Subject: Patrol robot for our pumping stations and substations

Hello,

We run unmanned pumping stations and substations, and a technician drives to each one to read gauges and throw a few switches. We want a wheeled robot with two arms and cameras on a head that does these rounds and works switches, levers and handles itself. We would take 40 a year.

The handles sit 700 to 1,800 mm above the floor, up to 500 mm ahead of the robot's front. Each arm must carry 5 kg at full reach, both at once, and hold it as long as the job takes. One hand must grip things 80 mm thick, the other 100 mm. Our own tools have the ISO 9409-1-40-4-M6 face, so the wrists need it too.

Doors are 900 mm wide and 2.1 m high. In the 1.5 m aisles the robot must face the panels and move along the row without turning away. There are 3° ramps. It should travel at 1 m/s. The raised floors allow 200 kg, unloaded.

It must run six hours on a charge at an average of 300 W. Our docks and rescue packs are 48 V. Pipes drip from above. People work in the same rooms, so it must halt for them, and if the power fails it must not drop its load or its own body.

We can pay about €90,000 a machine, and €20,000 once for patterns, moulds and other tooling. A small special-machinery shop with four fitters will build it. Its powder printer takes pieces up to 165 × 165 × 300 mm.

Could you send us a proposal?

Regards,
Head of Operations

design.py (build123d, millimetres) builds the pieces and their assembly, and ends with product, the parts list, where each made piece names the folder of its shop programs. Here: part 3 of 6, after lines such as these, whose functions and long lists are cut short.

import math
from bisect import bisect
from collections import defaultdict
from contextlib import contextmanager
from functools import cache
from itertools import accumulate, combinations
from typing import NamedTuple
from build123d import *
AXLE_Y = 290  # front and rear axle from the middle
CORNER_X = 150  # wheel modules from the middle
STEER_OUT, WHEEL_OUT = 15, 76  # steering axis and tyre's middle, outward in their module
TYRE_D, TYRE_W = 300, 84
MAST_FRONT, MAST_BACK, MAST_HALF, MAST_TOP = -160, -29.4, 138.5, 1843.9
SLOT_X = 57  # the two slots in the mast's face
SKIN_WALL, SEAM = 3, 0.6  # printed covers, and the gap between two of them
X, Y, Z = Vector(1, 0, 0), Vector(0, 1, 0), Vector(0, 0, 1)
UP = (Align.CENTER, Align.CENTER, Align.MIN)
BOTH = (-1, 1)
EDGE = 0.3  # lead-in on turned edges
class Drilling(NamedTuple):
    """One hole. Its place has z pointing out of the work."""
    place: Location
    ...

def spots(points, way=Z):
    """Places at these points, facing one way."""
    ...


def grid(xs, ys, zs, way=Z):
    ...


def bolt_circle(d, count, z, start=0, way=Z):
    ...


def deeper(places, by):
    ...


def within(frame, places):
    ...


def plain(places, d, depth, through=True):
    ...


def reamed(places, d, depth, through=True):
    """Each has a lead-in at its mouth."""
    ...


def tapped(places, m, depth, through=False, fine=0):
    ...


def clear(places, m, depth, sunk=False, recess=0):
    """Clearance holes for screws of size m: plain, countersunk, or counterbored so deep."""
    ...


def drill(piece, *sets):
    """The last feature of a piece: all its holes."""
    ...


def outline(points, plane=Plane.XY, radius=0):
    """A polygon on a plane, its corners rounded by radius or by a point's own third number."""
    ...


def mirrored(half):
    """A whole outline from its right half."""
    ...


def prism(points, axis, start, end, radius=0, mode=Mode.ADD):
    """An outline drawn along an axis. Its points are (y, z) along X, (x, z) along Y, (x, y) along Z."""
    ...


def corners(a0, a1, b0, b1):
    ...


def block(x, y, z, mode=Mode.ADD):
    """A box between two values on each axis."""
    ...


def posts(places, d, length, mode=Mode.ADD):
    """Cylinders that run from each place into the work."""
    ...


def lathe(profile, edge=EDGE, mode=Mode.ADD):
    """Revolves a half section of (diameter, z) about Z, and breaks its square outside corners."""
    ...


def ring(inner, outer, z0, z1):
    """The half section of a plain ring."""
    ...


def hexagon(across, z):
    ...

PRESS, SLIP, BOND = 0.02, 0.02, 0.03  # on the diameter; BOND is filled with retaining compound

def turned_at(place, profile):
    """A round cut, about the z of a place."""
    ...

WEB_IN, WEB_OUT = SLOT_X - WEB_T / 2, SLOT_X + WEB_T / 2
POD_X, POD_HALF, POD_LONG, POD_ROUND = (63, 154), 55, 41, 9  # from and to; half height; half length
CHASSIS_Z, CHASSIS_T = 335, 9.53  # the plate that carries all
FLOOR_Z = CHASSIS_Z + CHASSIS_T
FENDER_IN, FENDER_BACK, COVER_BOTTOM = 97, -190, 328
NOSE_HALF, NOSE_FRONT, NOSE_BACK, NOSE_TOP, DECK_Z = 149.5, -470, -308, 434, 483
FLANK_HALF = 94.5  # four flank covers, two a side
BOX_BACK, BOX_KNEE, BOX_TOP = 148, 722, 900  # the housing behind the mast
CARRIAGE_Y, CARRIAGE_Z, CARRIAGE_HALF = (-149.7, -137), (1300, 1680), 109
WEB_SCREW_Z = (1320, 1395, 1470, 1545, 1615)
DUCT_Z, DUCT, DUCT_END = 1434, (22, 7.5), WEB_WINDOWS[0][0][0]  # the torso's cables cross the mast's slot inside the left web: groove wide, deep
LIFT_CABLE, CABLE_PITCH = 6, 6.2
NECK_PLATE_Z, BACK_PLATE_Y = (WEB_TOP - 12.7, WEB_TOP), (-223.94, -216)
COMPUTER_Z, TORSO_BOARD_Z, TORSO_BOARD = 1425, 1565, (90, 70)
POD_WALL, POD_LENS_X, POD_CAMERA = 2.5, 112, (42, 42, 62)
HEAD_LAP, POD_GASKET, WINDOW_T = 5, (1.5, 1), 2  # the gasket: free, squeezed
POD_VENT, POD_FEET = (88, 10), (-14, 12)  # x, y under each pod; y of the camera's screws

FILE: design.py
@cache
def make_pod_camera():
    (wide, high, long), front = POD_CAMERA, 5 - POD_LONG
    with BuildPart() as camera:
        block((-wide / 2, wide / 2), (front + 12, front + long), (-high / 2, high / 2))
        posts(lens := spots([(0, front, 0)], -Y), 38, 12)
        posts(lens, 30, 3, Mode.SUBTRACT)
        drill(camera, tapped(grid([0], POD_FEET, [-high / 2], -Z), 3, 6))
    return camera.part


@cache
def make_window(d):
    with BuildPart() as glass:
        lathe(ring(0, d, 0, WINDOW_T))
    return glass.part


@cache
def make_round_fitting(d, bezel, long):
    """A lamp or ultrasonic sensor that is sealed into a hole of d: z = 0 is the wall."""
    with BuildPart() as fitting:
        lathe([(0, -long), (d - 0.3, -long), (d - 0.3, 0), (bezel, 0), (bezel - 2, 2), (0.8 * d, 2), (0.65 * d, -1), (0.5 * d, -1), (0.45 * d, 0.5), (0, 0.8)], 0)
    return fitting.part


@cache
def make_wiper_motor():
    with BuildPart() as motor:
        block((-8, 8), (-8, 16), (-28, -4))
        posts([Pos(0, 0, -4)], 4.1, 6, Mode.SUBTRACT)
    return motor.part


WIPER_PARK, WIPER_LIFT, WIPER_BLADE, WIPER_PRESS = 8, 2, (19, 73), 0.3  # the hub over the pod's face; the blade from the shaft, and into the glass


@cache
def make_wiper_shaft():
    with BuildPart() as shaft:
        lathe(ring(0, 4, -10, 6))
        with Locations(Rot(0, 0, WIPER_PARK) * Pos(2.5, 0, 1.5)):
            Box(2, 4, 4.5, align=UP, mode=Mode.SUBTRACT)
    return shaft.part


@cache
def make_wiper_arm():
    """A leaf of spring steel, with a rail that holds the blade."""
    with BuildPart() as arm:
        Cylinder(4.5, 4, align=UP)
        prism(corners(0, WIPER_BLADE[0] + 2, -2, 2), "Z", 3.5, 4)
        prism(corners(*WIPER_BLADE, -2.5, 2.5), "Z", 1.5, 4, 2)
        posts([Pos(0, 0, 4)], 4 + BOND, 4, Mode.SUBTRACT)
        block((1.5 + BOND, 2.5), (-2, 2), (0, 4))
    return arm.part


@cache
def make_wiper_blade():
    lip = -WIPER_LIFT - WIPER_PRESS
    with BuildPart() as blade:
        prism(mirrored([(1.8, 1.5), (1.8, 0), (0.4, -0.8), (0.3, lip)]), "X", *WIPER_BLADE)
    return blade.part


# ================================================================ mast
LIFT_RANGE = (-700, 50)
SPINE, SPINE_FACE, SPINE_TOP = (203.2, 76.2, 7.94), -107.5, 1750  # channel: wide, deep, wall
SPINE_HALF, SPINE_BACK = SPINE[0] / 2, SPINE_FACE + SPINE[1]
SPINE_LINE = mirrored([(SPINE_HALF, SPINE_FACE), (SPINE_HALF, SPINE_BACK), (SPINE_HALF - SPINE[2], SPINE_BACK), (SPINE_HALF - SPINE[2], SPINE_FACE + SPINE[2])])
RAIL_X, RAIL_Y, RAIL_Z, RAIL_PITCH, RAIL_HOLES = 85, -107, 575, 60, 19
BLOCK_Z = (1345, 1615)
BLOCK_HOLES = [(x, z) for x in (-16, 16) for z in (-18, 18)]
SCREW_Y, SCREW_D, SCREW_LEAD = -130, 20, 10
NUT_BLOCK_Z, LOW_BLOCK_Z, BUFFER = (1255, CARRIAGE_Z[0]), (510, 535), (20, 20)
CAP_Z, MOTOR_PLATE_T = (SPINE_TOP, SPINE_TOP + 15.88), 6.35
SERVO_AT, PULLEY_Z, PULLEYS, BELT = (48.3, -66), (1776, 1795), (22.9, 45.8), (15, 2.4)  # HTD 3M, 24 and 48 teeth, belt 270
PULLEY_FLAT = 1  # of both shaft ends
LOCK_NUT = {"d": 15, "pitch": 1, "from": [0, 0, CAP_Z[1] + 0.1], "to": [0, 0, PULLEY_Z[0] - 1]}  # the screw hangs on it
BUFFER_X, BUFFER_Y = 41, -142
COVER_T, COVER_BEND, COVER_Z, SLOT_W, SLOT_Z = 1.9, 11, 486, 11.6, (505, 1700)  # the slots are too narrow for a finger
BRUSH, BRUSH_GAP = (14, 2), 10.6
COVER_POST_Y, COVER_POST_Z, BACK_COVER_Z = -44, (530, 1130, 1730), (940, 1330, 1720)
FOOT_H, FOOT_SCREW_Y, FOOT_SCREW_Z = 101.6, (-84, -48), (375, 425)
FOOT_SCREWS = grid((-70, -25, 25, 70), [-66], [CHASSIS_Z], -Z)

CHAIN, CHAIN_R, CHAIN_X = (25, 15), 48, CARRIAGE_HALF + 0.5  # energy chain: wide, high; its radius is 8 cable diameters
CHAIN_Y = (sum(CARRIAGE_Y) / 2, sum(CARRIAGE_Y) / 2 + 2 * CHAIN_R)  # moving leg, fixed leg
CHAIN_Z, CHAIN_END = (1360, 1040, 975), 20  # middles of the moving and the fixed end, and of the bight; half an end's length
CLAMP_SCREWS = grid([RAIL_X], [CARRIAGE_Y[1]], (DUCT_Z - 16, DUCT_Z + 16), Y)
LOOP_HOLE = grid([SPINE_HALF], [-62], [CHAIN_Z[1] + 62], X)
SHIM = 1  # each side of both flanges; peeled to suit the channel as it is extruded
STIFFENER, STIFFENER_Z = (70, 4.76), (507, 1725)  # behind the cover's tongue: wide, thick
LOW_FRONT, NUT_FRONT = -153.2, -152  # the stiffener's foot bears on the low block
BRAKE_POSTS, BRAKE_PLATE_T, SCREW_BRAKE = spots([(x, y, CAP_Z[1]) for x, y in [(-54, -140), (54, -140), (-26, -98)]]), 4.76, (52, 28)
BRAKE_Z = CAP_Z[1] + 35 + BRAKE_PLATE_T
BRAKE_SCREWS = within(Pos(0, SCREW_Y, 0), bolt_circle(42, 3, BRAKE_Z + SCREW_BRAKE[1], 90))
SCREW_TOP, BELT_SLACK, BELT_PULL = 1838, 3, 1.5  # how far the motor slides toward the screw, and away from it
SWITCHES = grid([-SLOT_X], [SPINE_FACE], (CARRIAGE_Z[0] + LIFT_RANGE[0] + 6, CARRIAGE_Z[1] + LIFT_RANGE[1] - 8), -Y)
RAIL_SCREWS = grid((-RAIL_X, RAIL_X), [RAIL_Y], [RAIL_Z + 30 + RAIL_PITCH * k for k in range(RAIL_HOLES)], -Y)
CAP_SCREWS = spots([(x, y, CAP_Z[1]) for x, y in [(-SPINE_HALF + 3.97, -45), (SPINE_HALF - 3.97, -45), (-60, SPINE_FACE + 3.97), (-SPINE_HALF + 3.97, -90), (SPINE_HALF - 3.97, -90), (SPINE_HALF - 12, SPINE_FACE + 3.97)]])
SUPPORT_SCREWS = within(Pos(0, SCREW_Y, 0), grid((-20, 20), (-13, 13), [SPINE_TOP - 15], -Z))
NUT_SCREWS = within(Pos(0, SCREW_Y, 0), grid((-20.4, 20.4), (-11.75, 11.75), [NUT_BLOCK_Z[0] - 10], -Z))
NUT_BLOCK_SCREWS = grid((-33, 33), [sum(CARRIAGE_Y) / 2], [NUT_BLOCK_Z[0]], -Z)
LOW_BLOCK_SCREWS = grid((-26, 26), [LOW_FRONT], [sum(LOW_BLOCK_Z) / 2], -Y)
SERVO_SCREWS = within(Pos(*SERVO_AT), bolt_circle(70, 4, CAP_Z[1] + MOTOR_PLATE_T, 45))
MOTOR_PLATE_SCREWS = spots([(x, y, CAP_Z[1] + MOTOR_PLATE_T) for x, y in [(4, -45), (4, -85), (70, -118)]])
LID_POSTS, LID_Z, LID_LAP = grid((-115, 115), (-135, -55), [CAP_Z[1]]), CAP_Z[1] + 80, (5, 13)  # the lid's skirt: out from the cover, and down
BRAKE_LEAD = (-25, -50)  # its hole in the cap
LID_PLUG = Pos(0, SCREW_Y, LID_Z + COVER_T)
TRAY_SCREWS = grid((-SPINE_HALF + 3.97, SPINE_HALF - 3.97), [SPINE_BACK], (520, 850), Y)
BACK_COVER_SCREWS = grid((-SPINE_HALF + 3.97, SPINE_HALF - 3.97), [SPINE_BACK], BACK_COVER_Z, Y)


def on_flanks(x, ys, zs):
    """Places on both sides, facing outward."""
    return [p for side in BOTH for p in grid([side * x], ys, zs, X * side)]


def chain_screws(end, x=0):
    """For the chain's end on the carriage (0) or on the spine (1)."""
    return grid([x or (CARRIAGE_HALF, SPINE_HALF)[end]], [CHAIN_Y[end]], (CHAIN_Z[end] - 12, CHAIN_Z[end] + 12), X)


@cache
def make_spine():
    wall = SPINE[2]
    with BuildPart() as spine:
        prism(SPINE_LINE, "Z", FLOOR_Z, SPINE_TOP)
        for x in (-RAIL_X, RAIL_X):  # rail seats
            block((x - 10.05, x + 10.05), (SPINE_FACE - 1, RAIL_Y), (FLOOR_Z, SPINE_TOP), Mode.SUBTRACT)
        drill(spine, tapped(RAIL_SCREWS, 5, wall - 0.5, True), tapped(deeper(LOW_BLOCK_SCREWS, SPINE_FACE - LOW_FRONT), 6, wall, True), tapped(SWITCHES, 8, wall, True, fine=1),
              clear(on_flanks(SPINE_HALF, FOOT_SCREW_Y, FOOT_SCREW_Z), 8, wall), tapped(on_flanks(SPINE_HALF, [COVER_POST_Y], COVER_POST_Z), 4, wall, True),
              tapped(chain_screws(1), 4, wall, True), plain(LOOP_HOLE, 25, wall),
              tapped(deeper(CAP_SCREWS, CAP_Z[1] - CAP_Z[0]), 4, 11), tapped(TRAY_SCREWS + BACK_COVER_SCREWS, 4, 9))
    return spine.part


@cache
def make_mast_foot():
    half, front = SPINE_HALF - SPINE[2] - SHIM, SPINE_FACE + SPINE[2] + 0.5
    with BuildPart() as foot:
        prism(corners(-half, half, FLOOR_Z, FLOOR_Z + FOOT_H - 4), "Y", front, SPINE_BACK - 2)
        prism(corners(-62, 62, FLOOR_Z + 36, FLOOR_Z + 150), "Y", front, SPINE_BACK - 2, 12, Mode.SUBTRACT)
        drill(foot, tapped(deeper(FOOT_SCREWS, CHASSIS_T), 10, 18), tapped(on_flanks(half, FOOT_SCREW_Y, FOOT_SCREW_Z), 8, 18))
    return foot.part


@cache
def make_mast_shim():
    """It stands on the chassis plate at x = 0."""
    with BuildPart() as shim:
        prism(corners(FOOT_SCREW_Y[0] - 13, FOOT_SCREW_Y[1] + 13, FLOOR_Z, FOOT_SCREW_Z[1] + 15), "X", -SHIM / 2, SHIM / 2, 3)
        drill(shim, clear(grid([SHIM / 2], FOOT_SCREW_Y, FOOT_SCREW_Z, X), 8, SHIM))
    return shim.part


@cache
def make_rail():
    """Size 20 profile rail, at x = 0."""
    with BuildPart() as rail:
        prism(mirrored([(10, RAIL_Y), (10, RAIL_Y - 7), (7.5, RAIL_Y - 9.5), (7.5, RAIL_Y - 12), (10, RAIL_Y - 14.5), (10, RAIL_Y - 17.5)]), "Z", RAIL_Z, RAIL_Z + RAIL_PITCH * RAIL_HOLES + 10)
        drill(rail, clear(within(Pos(RAIL_X, -17.5, 0), RAIL_SCREWS[:RAIL_HOLES]), 5, 17.5, recess=8.5))
    return rail.part


@cache
def make_rail_block():
    with BuildPart() as slider:
        block((-22, 22), (CARRIAGE_Y[1], RAIL_Y - 4.6), (-38.7, 38.7))
        prism(mirrored([(10.05, RAIL_Y), (10.05, RAIL_Y - 7.1), (7.55, RAIL_Y - 9.6), (7.55, RAIL_Y - 11.9), (10.05, RAIL_Y - 14.4), (10.05, RAIL_Y - 17.6)]), "Z", -40, 40, mode=Mode.SUBTRACT)
        drill(slider, tapped(spots([(x, CARRIAGE_Y[1], z) for x, z in BLOCK_HOLES], -Y), 5, 6))
    return slider.part


BLOCK_SCREWS = spots([(side * RAIL_X + x, CARRIAGE_Y[0], z0 + z) for side in BOTH for z0 in BLOCK_Z for x, z in BLOCK_HOLES], -Y)
WEB_SCREWS = grid((-SLOT_X, SLOT_X), [CARRIAGE_Y[1]], WEB_SCREW_Z, Y)


@cache
def make_carriage():
    thick = CARRIAGE_Y[1] - CARRIAGE_Y[0]
    with BuildPart() as carriage:
        prism(corners(-CARRIAGE_HALF, CARRIAGE_HALF, *CARRIAGE_Z), "Y", *CARRIAGE_Y, 6)
        block((-12, 12), (SCREW_Y - 11, CARRIAGE_Y[1]), CARRIAGE_Z, Mode.SUBTRACT)  # clears the ball screw
        for window in ((1350, 1480), (1505, 1635)):
            prism(corners(-36, 36, *window), "Y", *CARRIAGE_Y, 14, Mode.SUBTRACT)
        prism(corners(WEB_IN, RAIL_X - 11, DUCT_Z - 12, DUCT_Z + 12), "Y", *CARRIAGE_Y, 4.2, Mode.SUBTRACT)  # the cables turn through it into the web
        drill(carriage, clear(BLOCK_SCREWS, 5, thick, recess=2), clear(WEB_SCREWS, 5, thick, recess=5.5), tapped(deeper(NUT_BLOCK_SCREWS, NUT_BLOCK_Z[1] - NUT_BLOCK_Z[0]), 6, 14.6), tapped(chain_screws(0), 4, 9),
              tapped(CLAMP_SCREWS, 4, thick, True))
    return carriage.part


@cache
def make_nut_block():
    with BuildPart() as holder:
        prism(corners(-51, 51, NUT_FRONT, -108.5), "Z", *NUT_BLOCK_Z, 4)
        posts(spots([(0, SCREW_Y, NUT_BLOCK_Z[1])]), 36.05, 45, Mode.SUBTRACT)
        drill(holder, tapped(deeper(NUT_SCREWS, 10), 5, 12), clear(NUT_BLOCK_SCREWS, 6, 45, recess=18))
    return holder.part


@cache
def make_ball_nut():
    z = NUT_BLOCK_Z[0]
    with BuildPart() as nut:
        lathe([(SCREW_D + 0.1, z - 10), (58, z - 10), (58, z), (36, z), (36, z + 44), (SCREW_D + 0.1, z + 44)])
        block((-40, 40), (-22, 22), (z - 20, z + 50), Mode.INTERSECT)
        drill(nut, clear(within(Pos(0, -SCREW_Y, 0), NUT_SCREWS), 5, 10))
    return nut.part


@cache
def make_ball_screw():
    low, high = LOW_BLOCK_Z[1] - 11, SPINE_TOP - 15
    with BuildPart() as screw:
        lathe([(0, low - 1), (15.01, low - 1), (15.01, low + 9), (SCREW_D, low + 9), (SCREW_D, high), (15.01, high), (15.01, PULLEY_Z[0]), (12.02, PULLEY_Z[0]), (12.02, PULLEY_Z[1]),
               (12 - BOND, PULLEY_Z[1] + 1), (12 - BOND, SCREW_TOP), (0, SCREW_TOP)])
        block((-5, 5), (6 - PULLEY_FLAT - BOND, 8), (PULLEY_Z[0], SCREW_TOP), Mode.SUBTRACT)
        extrude(hexagon(6, SCREW_TOP), -7, mode=Mode.SUBTRACT)  # with a hexagon key and 6 N m, the torso is wound up against both brakes
    return screw.part


@cache
def make_screw_support():
    with BuildPart() as support:
        prism(corners(-26, 26, -22, 22), "Z", SPINE_TOP - 15, SPINE_TOP, 5)
        lathe(ring(0, 34, SPINE_TOP, CAP_Z[1]))
        posts([Pos(0, 0, CAP_Z[1])], 24.1, 40, Mode.SUBTRACT)
        drill(support, clear(within(Pos(0, -SCREW_Y, 0), SUPPORT_SCREWS), 5, 15, recess=5.5))
    return support.part


@cache
def make_support_sleeve():
    with BuildPart() as sleeve:
        lathe([(15, SPINE_TOP - 15), (24, SPINE_TOP - 15), (24, CAP_Z[1] + 0.1), (30, CAP_Z[1] + 0.1), (30, PULLEY_Z[0] - 1), (15, PULLEY_Z[0] - 1)])
    return sleeve.part


LOW_SEAT, LOW_RECESS = 32 + SLIP, 13.2  # for a 6002; for the screws' heads


@cache
def make_low_block():
    top = spots([(0, SCREW_Y, LOW_BLOCK_Z[1])])
    with BuildPart() as holder:
        block((-51, 51), (LOW_FRONT, SPINE_FACE), LOW_BLOCK_Z)
        posts(top, LOW_SEAT, 13, Mode.SUBTRACT)
        posts(top, 27, 25, Mode.SUBTRACT)
        drill(holder, clear(LOW_BLOCK_SCREWS, 6, SPINE_FACE - LOW_FRONT, recess=LOW_RECESS), tapped(grid((-BUFFER_X, BUFFER_X), [BUFFER_Y], [LOW_BLOCK_Z[1]]), 6, 13))
    return holder.part


@cache
def make_buffer():
    with BuildPart() as buffer:
        lathe([(0, -12), (6, -12), (6, 0), (BUFFER[0], 0), (BUFFER[0], BUFFER[1]), (0, BUFFER[1])])
    return buffer.part


@cache
def make_mast_cap():
    thick, (x, y) = CAP_Z[1] - CAP_Z[0], SERVO_AT
    with BuildPart() as cap:
        prism(corners(-126, 126, -156, SPINE_BACK - 0.5), "Z", *CAP_Z, 10)
        prism(corners(x - 33, x + 33, y - 33.5, y + 60), "Z", *CAP_Z, 5, Mode.SUBTRACT)
        posts(spots([(0, SCREW_Y, CAP_Z[1])]), 34.03, thick, Mode.SUBTRACT)
        drill(cap, clear(CAP_SCREWS, 4, thick, recess=4.5), tapped(deeper(SUPPORT_SCREWS, 15), 5, thick, True), tapped(grid((-BUFFER_X, BUFFER_X), [BUFFER_Y], [CAP_Z[0]], -Z), 6, thick, True),
              tapped(deeper(MOTOR_PLATE_SCREWS, MOTOR_PLATE_T), 5, thick, True), tapped(LID_POSTS + BRAKE_POSTS, 4, thick, True), plain(spots([(*BRAKE_LEAD, CAP_Z[1])]), 10, thick))
    return cap.part


@cache
def make_motor_plate():
    """Its slots lie along the belt: slid in, the belt drops over the screw's pulley; drawn out, it is tensioned."""
    top, along = CAP_Z[1] + MOTOR_PLATE_T, (Vector(*SERVO_AT) - Vector(0, SCREW_Y)).normalized()
    with BuildPart() as plate:
        prism([(-8, -33), (88, -33), (88, -128), (48, -128), (26, -102), (-8, -102)], "Z", CAP_Z[1], top, 6)
        for place in MOTOR_PLATE_SCREWS:
            with BuildSketch(Plane(place.position + along * (BELT_SLACK - BELT_PULL) / 2, x_dir=along, z_dir=Z)):
                SlotCenterToCenter(BELT_SLACK + BELT_PULL, 6.4)
            extrude(amount=-MOTOR_PLATE_T, mode=Mode.SUBTRACT)
        drill(plate, plain(spots([(*SERVO_AT, top)]), 50.4, MOTOR_PLATE_T), tapped(SERVO_SCREWS, 5, MOTOR_PLATE_T, True))
    return plate.part


@cache
def make_brake_plate():
    with BuildPart() as plate:
        prism([(-62, -156), (62, -156), (62, -132), (20, -102), (-18, -90), (-34, -90), (-62, -132)], "Z", BRAKE_Z - BRAKE_PLATE_T, BRAKE_Z, 5)
        drill(plate, plain(spots([(0, SCREW_Y, BRAKE_Z)]), 16, BRAKE_PLATE_T), clear(deeper(BRAKE_POSTS, CAP_Z[1] - BRAKE_Z), 4, BRAKE_PLATE_T), tapped(deeper(BRAKE_SCREWS, SCREW_BRAKE[1]), 3, BRAKE_PLATE_T, True))
    return plate.part


@cache
def make_screw_brake():
    """It holds the screw itself, whatever becomes of the belt: 2 N m against the 0.8 of torso, arms and load."""
    d, long = SCREW_BRAKE
    with BuildPart() as brake:
        lathe([(22.2, BRAKE_Z), (d, BRAKE_Z), (d, BRAKE_Z + long), (14, BRAKE_Z + long), (14, BRAKE_Z + 18.1), (22.2, BRAKE_Z + 18.1)])
        drill(brake, clear(within(Pos(0, -SCREW_Y, 0), BRAKE_SCREWS), 3, long, recess=12))
    return brake.part


@cache
def make_screw_brake_hub():
    with BuildPart() as hub:
        lathe(ring(12, 22, BRAKE_Z + 1, BRAKE_Z + 18))
        block((-4, 4), (6 - PULLEY_FLAT, 7), (BRAKE_Z + 1, BRAKE_Z + 18))
    return hub.part


@cache
def make_lift_servo():
    """60 mm flange, 50 pilot, 70 bolt circle, 14 shaft; z = 0 is the flange."""
    with BuildPart() as servo:
        prism(corners(-30, 30, -30, 30), "Z", -7, 0, 5.5)
        prism(mirrored([(13, -30), (30, -13), (30, 13), (13, 30)]), "Z", -135, -7)
        lathe(ring(0, 50, 0, 3))
        posts([Pos(0, 0, 3)], 14.1, 30, Mode.SUBTRACT)
        drill(servo, clear(bolt_circle(70, 4, -7, 45, -Z), 5, 7))
    return servo.part


@cache
def make_lift_servo_shaft():
    with BuildPart() as shaft:
        lathe(ring(0, 14 - BOND, 0, 30))
        block((-5, 5), (7 - PULLEY_FLAT - BOND, 8), (3, 30), Mode.SUBTRACT)
    return shaft.part


@cache
def make_pulley(pitch, bore, flanged):
    """Its teeth, like the belt's, are drawn as a plain rim"""
    (low, high), d = PULLEY_Z, pitch - 0.76
    with BuildPart() as pulley:
        lathe(ring(bore, d, low, high))
        for z in (low, high - 1.5) * flanged:
            lathe(ring(d - 1, d + 5, z, z + 1.5), 0)
        block((-bore / 3, bore / 3), (bore / 2 - PULLEY_FLAT, bore / 2 + 1), PULLEY_Z)
    return pulley.part


@cache
def make_lift_belt():
    middle = sum(PULLEY_Z) / 2
    with BuildPart() as belt:
        for grow, mode in ((BELT[1] / 2 + 0.6, Mode.ADD), (0, Mode.SUBTRACT)):
            small, large = (d / 2 - 0.38 + grow for d in PULLEYS)
            a, b = Vector(*SERVO_AT), Vector(0, SCREW_Y)
            lean = math.degrees(math.acos((large - small) / (a - b).length))
            out = [(a - b).normalized().rotate(Axis.Z, turn) for turn in (lean, 0, -lean, 180)]
            with BuildSketch(Plane.XY.offset(middle - BELT[0] / 2)):
                with BuildLine():
                    ThreePointArc(*(a + v * small for v in out[:3]))
                    ThreePointArc(*(b + out[k] * large for k in (2, 3, 0)))
                    for k in (0, 2):
                        Line(a + out[k] * small, b + out[k] * large)
                make_face()
            extrude(amount=BELT[0], dir=Z, mode=mode)
    return belt.part


@cache
def make_limit_switch():
    with BuildPart() as switch:
        lathe(ring(0, 8, -17, 27))
    return switch.part


@cache
def make_loop_clamp():
    """It holds the three cables flat on the carriage's back, 4 clear of the rail."""
    back, half = CARRIAGE_Y[1], 1.5 * CABLE_PITCH
    with BuildPart() as clamp:
        prism(corners(RAIL_X - 10, RAIL_X + 10, DUCT_Z - 21, DUCT_Z + 21), "Y", back, back + 3, 2)
        prism(corners(RAIL_X - 10, RAIL_X + 10, DUCT_Z - half - 2, DUCT_Z + half + 2), "Y", back, back + 8.5, 1)
        block((RAIL_X - 10, RAIL_X + 10), (back, back + CABLE_PITCH), (DUCT_Z - half, DUCT_Z + half), Mode.SUBTRACT)
        drill(clamp, clear(deeper(CLAMP_SCREWS, -3), 4, 3))
    return clamp.part


CHAIN_WALL, CHAIN_BAR = 2.8, 2.3


@cache
def make_chain_end(end):
    """An open trough, to which the cables are tied."""
    (wide, high), y, z, foot = CHAIN, CHAIN_Y[end], CHAIN_Z[end], (CARRIAGE_HALF, SPINE_HALF)[end]
    floor = CHAIN_X + CHAIN_WALL
    with BuildPart() as bracket:
        block((foot, CHAIN_X + wide), (y - high / 2, y + high / 2), (z - CHAIN_END, z + CHAIN_END))
        block((floor, CHAIN_X + wide), (y - high / 2 + CHAIN_BAR, y + high / 2 - CHAIN_BAR), (z - CHAIN_END, z + CHAIN_END), Mode.SUBTRACT)
        drill(bracket, clear(chain_screws(end, floor), 4, floor - foot, sunk=True))
    return bracket.part


def bent(points, thick, radius):
    """The section of a bent sheet, from the corners of one face; the metal lies to the left of them."""
    line = [Vector(p) for p in points]
    left = [(b - a).normalized().rotate(Axis.Z, 90) for a, b in zip(line, line[1:])]
    near, far = [tuple(points[0])], [tuple(line[0] + left[0] * thick)[:2]]
    for p, a, b in zip(line[1:], left, left[1:]):
        inward = a.cross(b).Z > 0
        near.append((p.X, p.Y, radius + thick * inward))
        far.append((*tuple(p + (a + b) * (thick / (1 + a.dot(b))))[:2], radius + thick * (not inward)))
    return [*near, tuple(points[-1]), tuple(line[-1] + left[-1] * thick)[:2], *far[::-1]]


@cache
def make_mast_cover():
    """Its slots are open at the foot, so that it lifts off past the torso."""
    with BuildPart() as cover:
        prism(bent([(-MAST_HALF, MAST_BACK), (-MAST_HALF, MAST_FRONT), (MAST_HALF, MAST_FRONT), (MAST_HALF, MAST_BACK)], COVER_T, COVER_BEND), "Z", COVER_Z, MAST_TOP)
        for x in (-SLOT_X, SLOT_X):
            prism(corners(x - SLOT_W / 2, x + SLOT_W / 2, COVER_Z - 5, SLOT_Z[1]), "Y", MAST_FRONT - 1, MAST_FRONT + 3, 2, Mode.SUBTRACT)
        drill(cover, clear(on_flanks(MAST_HALF, [COVER_POST_Y], COVER_POST_Z), 4, COVER_T))
    return cover.part


@cache
def make_cover_stiffener():
    """Bonded behind the tongue between the slots, which then gives 0.1 mm a newton at the most."""
    (wide, thick), back = STIFFENER, MAST_FRONT + COVER_T
    with BuildPart() as strip:
        prism(corners(-wide / 2, wide / 2, *STIFFENER_Z), "Y", back, back + thick, 5)
    return strip.part


@cache
def make_cover_sill():
    """The mast cover drops into its groove, and its two keys close the slots."""
    front, back, half = MAST_FRONT - 0.3, MAST_FRONT + COVER_T + 0.3, SLOT_X + 14
    with BuildPart() as sill:
        prism([(front - 1.5, DECK_Z), (back + 5, DECK_Z), (back + 5, SLOT_Z[0]), (back + 1, SLOT_Z[0]), (back, SLOT_Z[0] - 3), (back, COVER_Z - 0.5), (front, COVER_Z - 0.5), (front, COVER_Z + 3),
               (front - 1.5, COVER_Z + 4)], "X", -half, half)
        for x in (-SLOT_X, SLOT_X):
            prism(corners(x - SLOT_W / 2 + 0.4, x + SLOT_W / 2 - 0.4, DECK_Z + 1, SLOT_Z[0]), "Y", MAST_FRONT, back + 2, 2)
    return sill.part


@cache
def make_brush_strip():
    """Its bristles meet in the slot's middle; they are drawn parted, as the web passes"""
    with BuildPart() as strip:
        block((-BRUSH[0] / 2, BRUSH[0] / 2), (MAST_FRONT + COVER_T, MAST_FRONT + COVER_T + BRUSH[1]), (SLOT_Z[0] + 1, SLOT_Z[1]))
    return strip.part


@cache
def make_spine_grommet():
    """z = 0 is the wall's outer face."""
    with BuildPart() as grommet:
        lathe([(19, 1.5), (30, 1.5), (30, 0), (25, 0), (25, -SPINE[2]), (30, -SPINE[2]), (30, -SPINE[2] - 1.5), (19, -SPINE[2] - 1.5)])
    return grommet.part


@cache
def make_mast_back():
    """Its foot is bent out as a flashing, over the rear housing's roof."""
    half, start = MAST_HALF - COVER_T - 0.5, ON_FLASHING.position
    end = (ON_FLASHING * Pos(0, FLASHING, 0)).position
    with BuildPart() as cover:
        prism(bent([(SPINE_BACK, MAST_TOP), (start.Y, start.Z), (end.Y, end.Z)], COVER_T, BOX_BEND), "X", -half, half)
        drill(cover, clear(deeper(BACK_COVER_SCREWS, -COVER_T), 4, COVER_T))
    return cover.part


@cache
def make_roof_seal():
    """z = 0 is the flashing's underside."""
    half = MAST_HALF - COVER_T - 0.5
    with BuildPart() as seal:
        block((-half, half), (FLASHING - 15, FLASHING - 3), (-ROOF_SEAL[0], 0))
    return seal.part


@cache
def make_mast_lid():
    """Its four edges are bent down over cover and back."""
    (out, down), top, corner = LID_LAP, LID_Z + COVER_T, BOX_BEND + COVER_T + 0.6
    half, front, back = MAST_HALF + out, MAST_FRONT - out, MAST_BACK + out
    skirted = lambda a, b: bent([(b, LID_Z - down), (b, top), (a, top), (a, LID_Z - down)], COVER_T, BOX_BEND)
    with BuildPart() as lid:
        prism(skirted(front, back), "X", corner - half, half - corner)
        prism(skirted(-half, half), "Y", front + corner, back - corner)
        drill(lid, clear(deeper(LID_POSTS, CAP_Z[1] - top), 4, COVER_T), plain([LID_PLUG], 12, COVER_T))
    return lid.part


@cache
def make_lid_gasket():
    """The top edges of cover and back press into it."""
    with BuildPart() as gasket:
        for inward, mode in ((-1, Mode.ADD), (6, Mode.SUBTRACT)):
            prism(corners(inward - MAST_HALF, MAST_HALF - inward, MAST_FRONT + inward, MAST_BACK - inward), "Z", LID_Z - ROOF_SEAL[0], LID_Z, inward + 3, mode)
    return gasket.part


@cache
def make_lid_plug():
    """Over the screw's hexagon socket; z = 0 is the lid's top."""
    with BuildPart() as stopper:
        lathe([(0, 1.5), (14, 1.5), (17, 0), (12, 0), (12, -COVER_T), (13.4, -COVER_T), (11, -COVER_T - 2), (0, -COVER_T - 2)], 0)
    return stopper.part


# ---------------------------------------------------------------- wheel module: from the floor, +x outward
AXLE_Z = TYRE_D / 2
ON_STEER = Pos(STEER_OUT, 0, 0)  # so far out that the two tyres of an axle stay 10 apart at any two steering angles
PIVOT_IN, PIVOT_OUT, LOWER_Z, UPPER_Z = -52, 20, 78, 236  # the two links make a parallelogram
LEG_HALF, LEG_TOP, LEG_HEAD, LINK_R, FORK = 25, 325, 303, 10, (26.1, 34.9)
BUMP, DROOP, STOP_REACH = 8, 5, 24  # degrees each way, until a link meets the leg's corner
BUMP_GAP, DROOP_GAP = ((LINK_R + STOP_REACH * math.sin(math.radians(turn))) / math.cos(math.radians(turn)) for turn in (BUMP, DROOP))
LEG_LINE = [(-82, 95, 10), (-66, 64, 6), (-40, 64, 8), (-40, LOWER_Z + BUMP_GAP, 5), (PIVOT_IN + STOP_REACH, LOWER_Z + BUMP_GAP), (PIVOT_IN + STOP_REACH, UPPER_Z - DROOP_GAP),
            (-40, UPPER_Z - DROOP_GAP, 5), (-40, 262, 8), (-35, 275, 8), (-35, LEG_HEAD, 5), (38, LEG_HEAD, 2), (38, LEG_TOP), (-52, LEG_TOP, 6), (-82, 252, 20)]
LEG_POCKETS = [[(-76, 100), (-36, 100), (-76, 140)], [(-34, 107), (-34, 175), (-70, 143)], [(-76, 147), (-36, 183), (-76, 217)], [(-73, 252), (-46, 252), (-46, 314)]]
SPRING_X, SPRING_D, SPRING_COILS, SPRING_SEAT, SPRING_FREE = -14, 32, 4, 2, 63  # at full droop the coil is squeezed only 0.7, so the link goes in without a compressor
# The front wheels carry two thirds of the weight. 239 and 122 N/mm make 66 and 34 at the wheel, and 10 300 N m a radian against rolling; the bump stop is met at 1170 N, and the rated load asks 630.
SPRING_WIRE = {"Front": 6.35, "Rear": 5.5}
SPRING_Z = (UPPER_Z + LINK_R - SPRING_SEAT, LEG_HEAD)
CARRIER_X, DRIVE_D, DRIVE_FLANGE, HUB_X = (9, 31), 100, 126, 82
LEG_SCREWS, LEG_PINS, LEG_PIN = within(ON_STEER, grid((-16, 16), (-20.5, 20.5), [LEG_HEAD], -Z)), within(ON_STEER, spots([(16, 0, LEG_TOP), (0, -22, LEG_TOP)])), (4, 12)
LEG_SLOT = (10, 17.5, -3.5)  # the wheel's cable is laid into it, and bends at 21: wide, deep, from
PIVOT_D, PIVOT_LONG, PIVOT_HEAD, PIVOT_THREAD = 10, 70, (16, 7), (8, 13)  # ISO 7379
DRIVE_SCREWS, HUB_SCREWS = bolt_circle(115, 6, CARRIER_X[1] + 6), bolt_circle(64, 5, HUB_X + 10)
STEER_SCREWS = bolt_circle(92, 6, FLOOR_Z + 8, 30)
ON_AXLE = Pos(0, 0, AXLE_Z) * Rot(0, 90, 0)
RIM_D, TREADS = 204, 36


def pivot_holes(x):
    """Reamed through from one side, with a lead-in on both."""
    near, far = (grid([x], [side * LEG_HALF], (LOWER_Z, UPPER_Z), Y * side) for side in (1, -1))
    return reamed(near, PIVOT_D, 2 * LEG_HALF) + [Drilling(p, PIVOT_D - 0.2, 1, sink=PIVOT_D + 2 * EDGE) for p in far]


@cache
def make_pivot_nut():
    with BuildPart() as nut:
        lathe(ring(PIVOT_THREAD[0], 17.9, 0, 1.5), 0)
        extrude(hexagon(13, 1.5), 7.9)
        Hole(PIVOT_THREAD[0] / 2)
    return nut.part


@cache
def make_leg():
    head, (wide, deep, start) = LEG_TOP - LEG_HEAD, LEG_SLOT
    over = spots([place.position + Z * head for place in LEG_SCREWS])
    with BuildPart() as leg:
        prism(LEG_LINE, "Y", -LEG_HALF, LEG_HALF)
        for side in BOTH:
            for pocket in LEG_POCKETS:
                prism(pocket, "Y", side * LEG_HALF, side * (LEG_HALF - 16), 4.2, Mode.SUBTRACT)
        prism(corners(STEER_OUT - wide / 2, STEER_OUT + wide / 2, LEG_TOP - deep, LEG_TOP + 10), "Y", start, LEG_HALF, 4.9, Mode.SUBTRACT)
        drill(leg, pivot_holes(PIVOT_IN), clear(over, 5, head), plain([Pos(SPRING_X, 0, LEG_TOP)], 8, head), reamed(LEG_PINS, LEG_PIN[0] - PRESS, 8, False))
    return leg.part


@cache
def make_wishbone():
    """From its inner pivot at x = 0."""
    length = PIVOT_OUT - PIVOT_IN
    with BuildPart() as link:
        with BuildSketch(Plane.XZ.offset(-FORK[1])):
            with Locations((length / 2, 0)):
                SlotCenterToCenter(length, 2 * LINK_R)
        extrude(amount=2 * FORK[1])
        for x0, x1 in ((-30, 16), (length - 16, length + 30)):
            prism(corners(x0, x1, -FORK[0], FORK[0]), "Z", -LINK_R, LINK_R, 4.2, Mode.SUBTRACT)
        posts(spots([(SPRING_X - PIVOT_IN, 0, LINK_R)]), SPRING_D + 0.5, SPRING_SEAT, Mode.SUBTRACT)
        drill(link, reamed(grid((0, length), [FORK[1]], [0], Y), 12, 2 * FORK[1]))
    return link.part


@cache
def make_bush():
    with BuildPart() as bush:
        lathe([(10.05, -1), (18, -1), (18, 0), (12.02, 0), (12.02, 7.4), (11.4, 8), (10.65, 8), (10.05, 7.7)], 0)
    return bush.part


@cache
def make_hub_carrier():
    thick = CARRIER_X[1] - CARRIER_X[0]
    with BuildPart() as carrier:
        with BuildSketch(Plane.YZ.offset(CARRIER_X[0])) as side:
            with Locations((0, AXLE_Z)):
                Circle(DRIVE_FLANGE / 2)
            with Locations((0, (LOWER_Z + UPPER_Z) / 2)):
                Rectangle(2 * LEG_HALF, UPPER_Z - LOWER_Z + 2 * LINK_R)
            fillet([v for v in side.vertices() if abs(abs(v.X) - LEG_HALF) < 0.01 and LOWER_Z < v.Y < UPPER_Z], 4.2)
            with Locations((0, AXLE_Z)):
                Circle(DRIVE_D / 2, mode=Mode.SUBTRACT)
        extrude(amount=thick)
        drill(carrier, pivot_holes(PIVOT_OUT), tapped(within(ON_AXLE, deeper(DRIVE_SCREWS, 6)), 5, thick, True))
    return carrier.part


@cache
def make_road_spring(axle):
    """The room that the coil takes, as fitted."""
    with BuildPart() as spring:
        lathe(ring(SPRING_D - 2 * SPRING_WIRE[axle], SPRING_D, 0, SPRING_Z[1] - SPRING_Z[0]), 0)
    return spring.part


@cache
def make_road_damper():
    """Cellular polyurethane, drawn as fitted: it is squeezed by 6, so it damps both ways. It centres the coil, and its spigot sits in the leg."""
    with BuildPart() as damper:
        lathe([(0, 10), (8, 10), (8, 0), (18.8, 0), (18.8, -5), (17, -7), (17, -14), (14, -18), (17, -22), (17, -32), (14, -36), (16, -40), (16, -50), (11, SPRING_Z[0] - SPRING_Z[1]), (0, SPRING_Z[0] - SPRING_Z[1])], 0)
    return damper.part


@cache
def make_wheel_drive():
    """Along z, outward."""
    face = CARRIER_X[1]
    with BuildPart() as drive:
        lathe([(0, -20), (70, -20), (80, -8), (DRIVE_D - 6, -8), (DRIVE_D - 0.04, -5), (DRIVE_D - 0.04, face), (DRIVE_FLANGE, face), (DRIVE_FLANGE, face + 6), (DRIVE_D, face + 6), (DRIVE_D, 70), (50.1, 70), (50.1, 50), (0, 50)])
        prism(corners(-10, 10, 1 - DRIVE_D / 2, -30), "Z", -20, -15, 4)  # the brake's hand release, which passes the carrier's bore; drawn in one with the case
        drill(drive, clear(DRIVE_SCREWS, 5, 6))
    return drive.part


@cache
def make_wheel_hub():
    with BuildPart() as hub:
        lathe([(0, 50.1), (50, 50.1), (50, 70.1), (84, 70.1), (84, HUB_X), (40, HUB_X), (40, HUB_X + 5), (0, HUB_X + 5)])
        drill(hub, tapped(deeper(HUB_SCREWS, 10), 6, HUB_X - 70.1, True))
    return hub.part


@cache
def make_rim():
    inner, outer = WHEEL_OUT - TYRE_W / 2 + 6, WHEEL_OUT + TYRE_W / 2 - 4
    with BuildPart() as rim:
        lathe([(40.05, HUB_X), (96, HUB_X), (RIM_D - 12, outer - 14), (RIM_D - 12, inner), (RIM_D, inner), (RIM_D, outer), (RIM_D - 14, outer), (RIM_D - 20, outer - 3), (104, HUB_X + 20), (84, HUB_X + 10),
               (46, HUB_X + 10), (42, HUB_X + 22), (0, HUB_X + 24), (0, HUB_X + 8), (40.05, HUB_X + 8)], 0)
        with BuildSketch(Plane.XY.offset(HUB_X - 5)):
            with PolarLocations(0, 5, 36):
                add(outline([(52, -16), (78, -38), (89, -14), (89, 14), (78, 38), (52, 16)], radius=5))
        extrude(amount=50, mode=Mode.SUBTRACT)
        drill(rim, clear(HUB_SCREWS, 6, 10))
    return rim.part


@cache
def make_tyre():
    half, r = TYRE_W / 2, TYRE_D / 2
    flank = [(RIM_D / 2, half - 5), (RIM_D / 2 + 8, half), (r - 22, half), (r - 9, half - 5), (r - 3, half - 15), (r - 0.5, 9), (r - 5, 8), (r - 5, 5), (r, 4)]
    with BuildPart() as tyre:
        revolve(outline([(x, WHEEL_OUT + z) for x, z in flank] + [(x, WHEEL_OUT - z) for x, z in flank[::-1]], Plane.XZ), Axis.Z)
        grooves = []
        for side in BOTH:
            line = [(0, 11), (5, 18), (-2, 25), (2, half + 1), (7, half + 1), (3.5, 26), (10.5, 19), (5, 11)]
            groove = Solid.extrude(outline([(y, WHEEL_OUT + side * z) for y, z in line], Plane.YZ.offset(r + 1)).face(), X * -20)
            groove = groove.split(Plane((r - 5.5, 0, WHEEL_OUT + side * 11), z_dir=(1, 0, side * 0.3)), Keep.TOP)
            grooves += [groove.moved(Rot(0, 0, 360 / TREADS * (k + 0.5 + side / 4))) for k in range(TREADS)]
        add(grooves, mode=Mode.SUBTRACT)
    return tyre.part


@cache
def make_steering_unit():
    with BuildPart() as unit:
        lathe([(62.1, CHASSIS_Z + 1), (70, CHASSIS_Z + 1), (70, FLOOR_Z), (104, FLOOR_Z), (104, FLOOR_Z + 8), (80, FLOOR_Z + 8), (80, 410), (72, 414), (72, 468), (16.1, 468), (16.1, 352), (62.1, 352)])
        drill(unit, clear(STEER_SCREWS, 5, 8))
    return unit.part


@cache
def make_steering_output():
    with BuildPart() as output:
        lathe([(12, LEG_TOP), (62, LEG_TOP), (62, 351.9), (16, 351.9), (16, 466), (12, 466)])
        drill(output, tapped(within(ON_STEER.inverse(), deeper(LEG_SCREWS, LEG_TOP - LEG_HEAD)), 5, 12), reamed([ON_STEER.inverse() * p * Rot(180, 0, 0) for p in LEG_PINS], LEG_PIN[0] + SLIP, 7, False))
    return output.part


# ---------------------------------------------------------------- chassis and electrics
CORNERS = {"front left": Pos(CORNER_X, -AXLE_Y), "front right": Pos(-CORNER_X, -AXLE_Y) * Rot(0, 0, 180), "rear left": Pos(CORNER_X, AXLE_Y), "rear right": Pos(-CORNER_X, AXLE_Y) * Rot(0, 0, 180)}
ENDS = (Pos(), Rot(0, 0, 180))
CHASSIS_LINE = [(84, -452), (138, -425), (142, -390), (241, -390), (278, -335), (278, -255), (226, -189)]
CHEEK_OUT, CHEEK_END, CHEEK_HIGH = SPINE_HALF + SHIM + CHASSIS_T, 215, DECK_Z - 3.04
CHEEK_MIDDLE = CHEEK_OUT - CHASSIS_T / 2
CHEEK_SCREW_Y, DECK_SCREW_Y, BOX_POST_Y, BOX_POST_Z = (-200, -125, 40, 125, 200), (165, 203), (0, 120), 462
BOX_HALF = CHEEK_OUT + 25 + COVER_T
FENDER_LUGS = [((226, -379), -Y), ((267, -295), X), ((208, -203), Y)]
NOSE_LUGS, CHIN_LUGS, FLANK_LUG = [((126, -411), Y), ((74, -335), X)], [(58, -444), (42, -402)], (217, 58)
LIDAR_Y, LIDAR_POST = -406, 50
LIDAR_SCREWS = grid((-18, 18), (LIDAR_Y - 24, LIDAR_Y + 24), [CHASSIS_Z], -Z)
BATTERY, TRAY_T, TRAY_BEND, TRAY_DEEP, TRAY_FLANGE = (396, 176, 136), 2.28, 3, 143, 24
TRAY_HALF = (205, 94)
BATTERY_SCREWS = grid((-160, 160), (-60, 60), [CHASSIS_Z - TRAY_DEEP], -Z)
BATTERY_TRAY_SCREWS = grid((-170, 0, 170), (-TRAY_HALF[1] - 14, TRAY_HALF[1] + 14), [CHASSIS_Z - TRAY_T], -Z)
SIDE_SONARS = on_flanks(TRAY_HALF[0], [0], [240])
PANEL_T = 4.76
ON_PANEL = Pos(0, SPINE_BACK + PANEL_T, 0) * Rot(-90, 0, 0)
UNITS = {  # bought boxes with an ear at each end: where they stand; long, wide, high; sockets
    "Main fuse": (Pos(-48, 58, FLOOR_Z), (56, 24, 28), 3),
    "Drive contactor": (Pos(-48, 100, FLOOR_Z), (50, 44, 58), 6),
    "Second contactor": (Pos(-48, 150, FLOOR_Z), (50, 44, 58), 4),
    "Pre-charge unit": (Pos(-48, 189, FLOOR_Z), (56, 24, 28), 3),
    "Bus terminals": (Pos(52, 118, FLOOR_Z) * Rot(0, 0, 90), (130, 80, 44), 30),
    "Converter 24": (Pos(0, 245, FLOOR_Z), (130, 76, 36), 8),
    "Converter 12": (Pos(0, -275, FLOOR_Z), (110, 64, 32), 4),
    "Brake clamp": (Pos(0, -200, FLOOR_Z), (120, 44, 40), 2),
    "Tilt sensor": (Pos(0, -145, FLOOR_Z), (46, 36, 20), 2),
    "Lift drive": (ON_PANEL * Pos(0, -560, 0), (140, 76, 40), 8),
    "Safety relay": (ON_PANEL * Pos(0, -627, 0), (120, 45, 100), 14),
    "Arm contactor": (ON_PANEL * Pos(-112, -566, 0) * Rot(0, 0, 90), (50, 44, 58), 4),
    "Second arm contactor": (ON_PANEL * Pos(-112, -650, 0) * Rot(0, 0, 90), (50, 44, 58), 4),
    "Sonar monitor": (ON_PANEL * Pos(112, -600, 0) * Rot(0, 0, 90), (100, 44, 35), 8),
    "Motion controller": (ON_PANEL * Pos(0, -705, 0), (150, 100, 52), 18),
    "Radio router": (ON_PANEL * Pos(0, -805, 0), (120, 70, 30), 8),
    "Vision computer": (Pos(0, BACK_PLATE_Y[0], COMPUTER_Z) * Rot(90, 0, 90), (130, 96, 62), 12),
}
UNIT_EAR, SOCKET, SOCKET_PITCH = 3, (11, 6), 15

BATTERY_PLUG, BATTERY_SOCKET = grid((-40, 40), [12], [0]), (112, 36, 34)  # the pack's two shrouded poles; the socket over them: long, wide, high
SOCKET_SCREWS = grid((-80, 80), [12], [FLOOR_Z + UNIT_EAR + 2])


def unit_screws(name, z=UNIT_EAR):
    place, (long, _, _), _ = UNITS[name]
    return within(place, grid((-long / 2 - 8, long / 2 + 8), [0], [z]))


def unit_sockets(name):
    """In rows from one end of its top."""
    _, (long, wide, high), count = UNITS[name]
    rows = (wide - 4) // SOCKET_PITCH
    return spots([(long / 2 - 10 - SOCKET_PITCH * (k // rows), SOCKET_PITCH * (k % rows - (rows - 1) / 2), high) for k in range(count)])


@cache
def make_unit(name):
    (long, wide, high), sockets = UNITS[name][1], unit_sockets(name)
    with BuildPart() as unit:
        prism(corners(-long / 2, long / 2, -wide / 2, wide / 2), "Z", 0, high, 3)
        prism(corners(-long / 2 - 15, long / 2 + 15, -10, 10), "Z", 0, UNIT_EAR, 4)
        for k in range(int(wide // 12) - 1 if wide > 50 else 0):  # cooling ribs
            block((-long / 2, sockets[-1].position.X - 12), (12 * k + 9 - wide / 2, 12 * k + 16 - wide / 2), (high - 7, high), Mode.SUBTRACT)
        posts(sockets, *SOCKET, Mode.SUBTRACT)
        drill(unit, clear(grid((-long / 2 - 8, long / 2 + 8), [0], [UNIT_EAR]), 4, UNIT_EAR))
    return unit.part


@cache
def make_battery_socket():
    """It hangs in the chassis plate's window; the pack's poles find its two funnels as the tray is raised."""
    (long, wide, high), y, mouth = BATTERY_SOCKET, BATTERY_PLUG[0].position.Y, CHASSIS_Z - 12
    with BuildPart() as socket:
        prism(corners(-long / 2, long / 2, y - wide / 2, y + wide / 2), "Z", mouth, FLOOR_Z + high, 8)
        prism(corners(-88, 88, y - 10, y + 10), "Z", FLOOR_Z, SOCKET_SCREWS[0].position.Z, 4)
        for pole in BATTERY_PLUG:
            add(turned_at(pole, [(0, mouth), (22, mouth), (16.2, mouth + 4), (16.2, CHASSIS_Z + 5), (0, CHASSIS_Z + 5)]), mode=Mode.SUBTRACT)
        posts(deeper(BATTERY_PLUG, -FLOOR_Z - high), *SOCKET, Mode.SUBTRACT)
        drill(socket, clear(SOCKET_SCREWS, 4, UNIT_EAR + 2))
    return socket.part


def underside(points):
    return spots([(x, y, CHASSIS_Z) for x, y in points], -Z)


def at_both_ends(places):
    return [end * p for end in ENDS for p in places]


def left_and_right(points):
    return [(side * x, y) for x, y in points for side in BOTH]


FENDER_SCREWS, NOSE_SCREWS = (underside(left_and_right([at for at, _ in lugs])) for lugs in (FENDER_LUGS, NOSE_LUGS))
CHIN_SCREWS = spots([(x, y, FLOOR_Z) for x, y in left_and_right(CHIN_LUGS)])
FLANK_Y = FLANK_HALF + SEAM / 2
FLANK_SCREWS = underside(left_and_right([(FLANK_LUG[0], side * FLANK_LUG[1] - FLANK_Y) for side in BOTH]))
CHEEK_SCREWS = underside(left_and_right([(CHEEK_MIDDLE, y) for y in CHEEK_SCREW_Y]))
FLOOR_UNITS, PANEL_UNITS = list(UNITS)[:9], list(UNITS)[9:-1]


@cache
def make_chassis_plate():
    quarter = [*CHASSIS_LINE, *((x, -y) for x, y in CHASSIS_LINE[::-1])]
    with BuildPart() as plate:
        prism(mirrored(quarter), "Z", CHASSIS_Z, FLOOR_Z, 6)
        for window in (corners(128, 196, -80, 80), corners(-196, -128, -80, 80), corners(-70, 70, -12, 36)):
            prism(window, "Z", CHASSIS_Z, FLOOR_Z, 12, Mode.SUBTRACT)
        through = lambda places, m: tapped(places, m, CHASSIS_T, True)
        drill(plate, plain([c * ON_STEER * Pos(0, 0, FLOOR_Z) for c in CORNERS.values()], 70.4, CHASSIS_T), through([c * ON_STEER * p for c in CORNERS.values() for p in deeper(STEER_SCREWS, 8)], 5),
              clear(at_both_ends(FENDER_SCREWS + NOSE_SCREWS + CHIN_SCREWS + FLANK_SCREWS), 4.2, CHASSIS_T), clear(at_both_ends(LIDAR_SCREWS), 3, CHASSIS_T),
              plain(at_both_ends(underside([(0, LIDAR_Y)])), 14, CHASSIS_T), clear(CHEEK_SCREWS, 5, CHASSIS_T), clear(FOOT_SCREWS, 10, CHASSIS_T),
              through(deeper(BATTERY_TRAY_SCREWS, TRAY_T), 6), through([p for name in FLOOR_UNITS for p in unit_screws(name, 0)] + deeper(SOCKET_SCREWS, UNIT_EAR + 2), 4))
    return plate.part


@cache
def make_chassis_cheek():
    """Stands at x = 0; it ties the mast to the plate."""
    face = CHASSIS_T / 2
    with BuildPart() as cheek:
        block((-face, face), (-CHEEK_END, CHEEK_END), (FLOOR_Z, CHEEK_HIGH))
        for y0, y1 in ((-184, -122), (-8, 85), (105, 184)):
            prism(corners(y0, y1, FLOOR_Z + 28, CHEEK_HIGH - 32), "X", -face, face, 14, Mode.SUBTRACT)
        drill(cheek, tapped(grid([0], CHEEK_SCREW_Y, [FLOOR_Z], -Z), 5, 12), tapped(grid([0], [side * y for side in BOTH for y in DECK_SCREW_Y], [CHEEK_HIGH]), 4, 9),
              clear(grid([face], FOOT_SCREW_Y, FOOT_SCREW_Z, X), 8, CHASSIS_T), tapped(grid([face], BOX_POST_Y, [BOX_POST_Z], X), 4, CHASSIS_T, True))
    return cheek.part


DECK_SCREWS = grid((-CHEEK_MIDDLE, CHEEK_MIDDLE), [-y for y in DECK_SCREW_Y], [DECK_Z])
ROOF_SEAL = (3, 2)  # the foam in the seams of deck, housing and mast lid: free, squeezed
DECK_HALF, DECK_BEND, UPSTAND_HALF, UPSTAND_TOP = 139, 3.5, 134, COVER_Z + 16
UPSTAND_Y = COVER_T + ROOF_SEAL[1] - BOX_BACK


@cache
def make_deck():
    """Its inner edge is bent up behind the wall above it, so that what runs down housing and mast stays outside. It drains at its corners, outside the chassis cheeks."""
    thick, side, end = DECK_Z - CHEEK_HIGH, FENDER_IN - ROOF_SEAL[1], NOSE_BACK + ROOF_SEAL[1]
    with BuildPart() as deck:
        prism(mirrored([(DECK_HALF, UPSTAND_Y - DECK_BEND - 0.5), (DECK_HALF, FENDER_BACK + 1), (113, FENDER_BACK + 1), (113, -CHEEK_END - 2), (side, -CHEEK_END - 2), (side, end)]), "Z", CHEEK_HIGH, DECK_Z, 2)
        prism(bent([(MAST_FRONT, CHEEK_HIGH), (UPSTAND_Y + thick, CHEEK_HIGH), (UPSTAND_Y + thick, UPSTAND_TOP)], thick, DECK_BEND), "X", -UPSTAND_HALF, UPSTAND_HALF)
        drill(deck, clear(DECK_SCREWS, 4, thick))
    return deck.part


@cache
def make_upstand_seal():
    """The rear housing's back wall laps 16 over the upstand, and presses on this."""
    with BuildPart() as seal:
        block((-UPSTAND_HALF, UPSTAND_HALF), (UPSTAND_Y - ROOF_SEAL[0], UPSTAND_Y), (UPSTAND_TOP - 13, UPSTAND_TOP - 1))
    return seal.part


@cache
def make_deck_seal():
    """Round the deck's edge, against fenders and nose."""
    side, end, (free, _) = FENDER_IN - ROOF_SEAL[1], NOSE_BACK + ROOF_SEAL[1], ROOF_SEAL
    with BuildPart() as seal:
        prism(corners(-side - free, side + free, end - free, -CHEEK_END - 4), "Z", CHEEK_HIGH, DECK_Z, 1)
        prism(corners(-side, side, end, 0), "Z", CHEEK_HIGH, DECK_Z, 2, Mode.SUBTRACT)
    return seal.part


@cache
def make_electronics_panel():
    with BuildPart() as panel:
        prism(mirrored([(134, 500), (134, 700), (105, 730), (105, 870)]), "Y", SPINE_BACK, SPINE_BACK + PANEL_T, 5)
        drill(panel, clear(deeper(TRAY_SCREWS, -PANEL_T), 4, PANEL_T), tapped([p for name in PANEL_UNITS for p in unit_screws(name, 0)], 4, PANEL_T, True))
    return panel.part


@cache
def make_battery_tray():
    (long, wide), low, ends = TRAY_HALF, CHASSIS_Z - TRAY_DEEP, TRAY_HALF[1] - TRAY_BEND - TRAY_T - 3
    flat = long - TRAY_BEND - TRAY_T - 3
    with BuildPart() as tray:
        top = CHASSIS_Z - TRAY_T
        prism(bent([(-wide - TRAY_FLANGE, top), (-wide, top), (-wide, low), (wide, low), (wide, top), (wide + TRAY_FLANGE, top)], TRAY_T, TRAY_BEND), "X", -flat, flat)
        prism(bent([(-long, top - 8), (-long, low), (long, low), (long, top - 8)], TRAY_T, TRAY_BEND), "Y", -ends, ends)
        drill(tray, clear(BATTERY_SCREWS, 6, TRAY_T), clear(BATTERY_TRAY_SCREWS, 6, TRAY_T))
    return tray.part


@cache
def make_battery():
    long, wide, high = BATTERY
    low = CHASSIS_Z - TRAY_DEEP + TRAY_T
    with BuildPart() as battery:
        block((-long / 2, long / 2), (-wide / 2, wide / 2), (low, low + high - 10))
        chamfer(battery.edges(), 4)
        posts(deeper(BATTERY_PLUG, -low - high - 8), 16, 18)
        drill(battery, tapped(deeper(BATTERY_SCREWS, TRAY_T), 6, 12))
    return battery.part


# The housing behind the mast, with a stop button, the rescue socket, the main switch and the fan
BOX_FRONT, BOX_BEND = MAST_BACK + 0.6, 2
BOX_SLOPE = math.degrees(math.atan2(BOX_BACK - BOX_FRONT, BOX_TOP - BOX_KNEE))
ON_BOX_TOP = Plane((0, BOX_BACK, BOX_KNEE), x_dir=X, z_dir=Y.rotate(Axis.X, BOX_SLOPE)).location * Pos(0, -62, 0)
ON_BOX_BACK = Plane((0, BOX_BACK, 0), x_dir=X, z_dir=Y).location
STOP_BUTTON, RESCUE_SOCKET, MAIN_SWITCH = (ON_BOX_TOP * Pos(x, 0, 0) for x in (-108, 0, 104))
FAN, FAN_HOOD, ISOLATOR = ON_BOX_BACK * Pos(0, -560, 0), (92, 18), (50, 40, 16)  # hood: square, deep; main switch behind the panel: across, deep, its studs
FAN_SCREWS = within(FAN, grid((-35.75, 35.75), (-35.75, 35.75), [0]))
FLASHING = 30
ON_FLASHING = ON_BOX_TOP * Pos(0, 62 - (BOX_BACK - SPINE_BACK + ROOF_SEAL[1] * math.cos(math.radians(BOX_SLOPE))) / math.sin(math.radians(BOX_SLOPE)), ROOF_SEAL[1])
FAN_SLOTS = [(x, math.sqrt(37 ** 2 - x * x)) for x in range(-28, 29, 8)]
BOX_SIDE = [(BOX_FRONT, COVER_Z), (-12, COVER_Z), (-12, BOX_POST_Z - 10), (132, BOX_POST_Z - 10), (132, COVER_Z), (BOX_BACK - 8, COVER_Z), (BOX_BACK - 8, BOX_KNEE + 4), (BOX_FRONT, BOX_TOP - 4)]


@cache
def make_rear_housing():
    flat = BOX_HALF - BOX_BEND - COVER_T - 1
    roof = bent([(BOX_BACK, COVER_Z), (BOX_BACK, BOX_KNEE), (BOX_FRONT + 2, BOX_TOP - 2 / math.tan(math.radians(BOX_SLOPE)))], COVER_T, BOX_BEND)
    with BuildPart() as housing:
        prism(roof, "X", -BOX_HALF - 1, BOX_HALF + 1)  # the roof laps over both sides
        for side in BOTH:
            with Locations(ON_BOX_TOP * Pos(side * (flat + 10), 62 - 5, 0)):
                Box(20, 600, 600, align=(Align.CENTER, Align.MIN, Align.CENTER), mode=Mode.SUBTRACT)
        prism(bent([(BOX_HALF, BOX_BACK - 8), (BOX_HALF, BOX_BACK), (-BOX_HALF, BOX_BACK), (-BOX_HALF, BOX_BACK - 8)], COVER_T, BOX_BEND), "Z", COVER_Z, BOX_KNEE - 6)
        for side in BOTH:
            prism(BOX_SIDE, "X", side * BOX_HALF, side * (BOX_HALF - COVER_T))
        for x, half in FAN_SLOTS:
            prism(corners(x - 2.5, x + 2.5, 560 - half, 560 + half), "Y", BOX_BACK - 3, BOX_BACK + 1, 2, Mode.SUBTRACT)
        drill(housing, plain([STOP_BUTTON, RESCUE_SOCKET, MAIN_SWITCH], 22.3, COVER_T), clear(FAN_SCREWS + on_flanks(BOX_HALF, BOX_POST_Y, [BOX_POST_Z]), 4, COVER_T))
    return housing.part


KNEE_WAYS = (-Z, Z.rotate(Axis.X, BOX_SLOPE))  # from the knee: down the back, and up the roof
KNEE_TURNED = Pos(0, BOX_BACK, BOX_KNEE) * Location((0, 0, 0), tuple(sum(KNEE_WAYS, Vector())), 180) * Pos(0, -BOX_BACK, -BOX_KNEE)


@cache
def make_roof_corner():
    """Bonded over the bend reliefs where roof, back and side meet; it turns over for the other side."""
    knee, (down, up), eave = Vector(0, BOX_BACK, BOX_KNEE), KNEE_WAYS, BOX_HALF + 1
    line = bent([(p.Y, p.Z) for p in (knee + up * 22, knee, knee + down * 22)], 1.5, 0.5)
    with BuildPart() as cap:
        prism(line, "X", eave - 14, eave + 1.5)
        inward = (down + up).normalized() * 12
        prism([*line[3:], *((y + inward.Y, z + inward.Z) for y, z in line[:3:2])], "X", eave, eave + 1.5)
    return cap.part


@cache
def make_fan_hood():
    """It is open below only. z = 0 is the housing's back, and y points down."""
    half, deep = FAN_HOOD[0] / 2, FAN_HOOD[1]
    seats = grid((-35.75, 35.75), (-35.75, 35.75), [deep])
    with BuildPart() as hood:
        prism(corners(-half, half, -half, half), "Z", 0, deep, 5)
        prism(corners(2 - half, half - 2, 2 - half, half + 5), "Z", -1, deep - 2, 3, Mode.SUBTRACT)
        posts(seats, 9, deep)
        drill(hood, clear(seats, 4, deep))
    return hood.part


@cache
def make_main_switch():
    """It stands behind the panel, with its neck and key through it: z = 0 is the panel's face."""
    d, deep, stud = ISOLATOR
    with BuildPart() as switch:
        lathe([(0, -deep), (d, -deep), (d, -COVER_T), (22, -COVER_T), (22, 12), (18, 12), (18, 16), (0, 16)])
        prism(corners(-10, 10, -3, 3), "Z", 16, 32, 2.5)
        posts(grid((-13, 13), [0], [-deep]), 8, stud)
    return switch.part


@cache
def make_panel_switch(knob):
    """For a 22 mm hole: z = 0 is the panel."""
    with BuildPart() as switch:
        lathe([(0, -42), (22, -42), (22, 0), (30, 0), (30, 10), (20, 10), (20, 18), (knob, 18), (knob, 26), (knob - 10, 31), (0, 32)])
    return switch.part


@cache
def make_flat_fitting(high):
    """A flat button, or a socket under its cap, for a 22 mm hole: z = 0 is the panel."""
    with BuildPart() as fitting:
        lathe([(0, -42), (22, -42), (22, 0), (29, 0), (29, high), (24, high), (24, high - 1), (0, high - 1)])
    return fitting.part


@cache
def make_side_sonar():
    """z = 0 is the battery tray's end."""
    with BuildPart() as sonar:
        prism(corners(-13.5, 13.5, -10.5, 10.5), "Z", 0, 13, 3)
        posts([Pos(0, 0, 13)], 15, 1, Mode.SUBTRACT)
    return sonar.part


@cache
def make_fan():
    with BuildPart() as fan:
        prism(corners(-40, 40, -40, 40), "Z", -25 - COVER_T, -COVER_T, 4)
        lathe(ring(30, 76, -30, 0), 0, Mode.SUBTRACT)
        with Locations((0, 0, -COVER_T - 12.5)):
            with PolarLocations(26.5, 7):
                Box(25, 1.5, 24, rotation=(45, 0, 0))
        guard = -25 - COVER_T
        for d in range(14, 80, 16):  # finger guard on the inner face
            lathe(ring(d - 3, d, guard - 1.5, guard), 0)
        with Locations((0, 0, guard - 0.75)):
            for turn in (45, -45):
                Box(100, 2, 1.5, rotation=(0, 0, turn))
        drill(fan, tapped(grid((-35.75, 35.75), (-35.75, 35.75), [-COVER_T]), 4, 8))
    return fan.part


@cache
def make_charging_block():
    """At the tail, where the robot backs onto its dock."""
    with BuildPart() as dock:
        prism(corners(-68, 68, -14, 14), "Z", 0, 12, 5)
        for x in (-28, 28):
            prism(corners(x - 18, x + 18, -10, 10), "Z", 12, 15, 3)
        drill(dock, tapped(grid((-58, 58), [0], [0], -Z), 4, 8))
    return dock.part
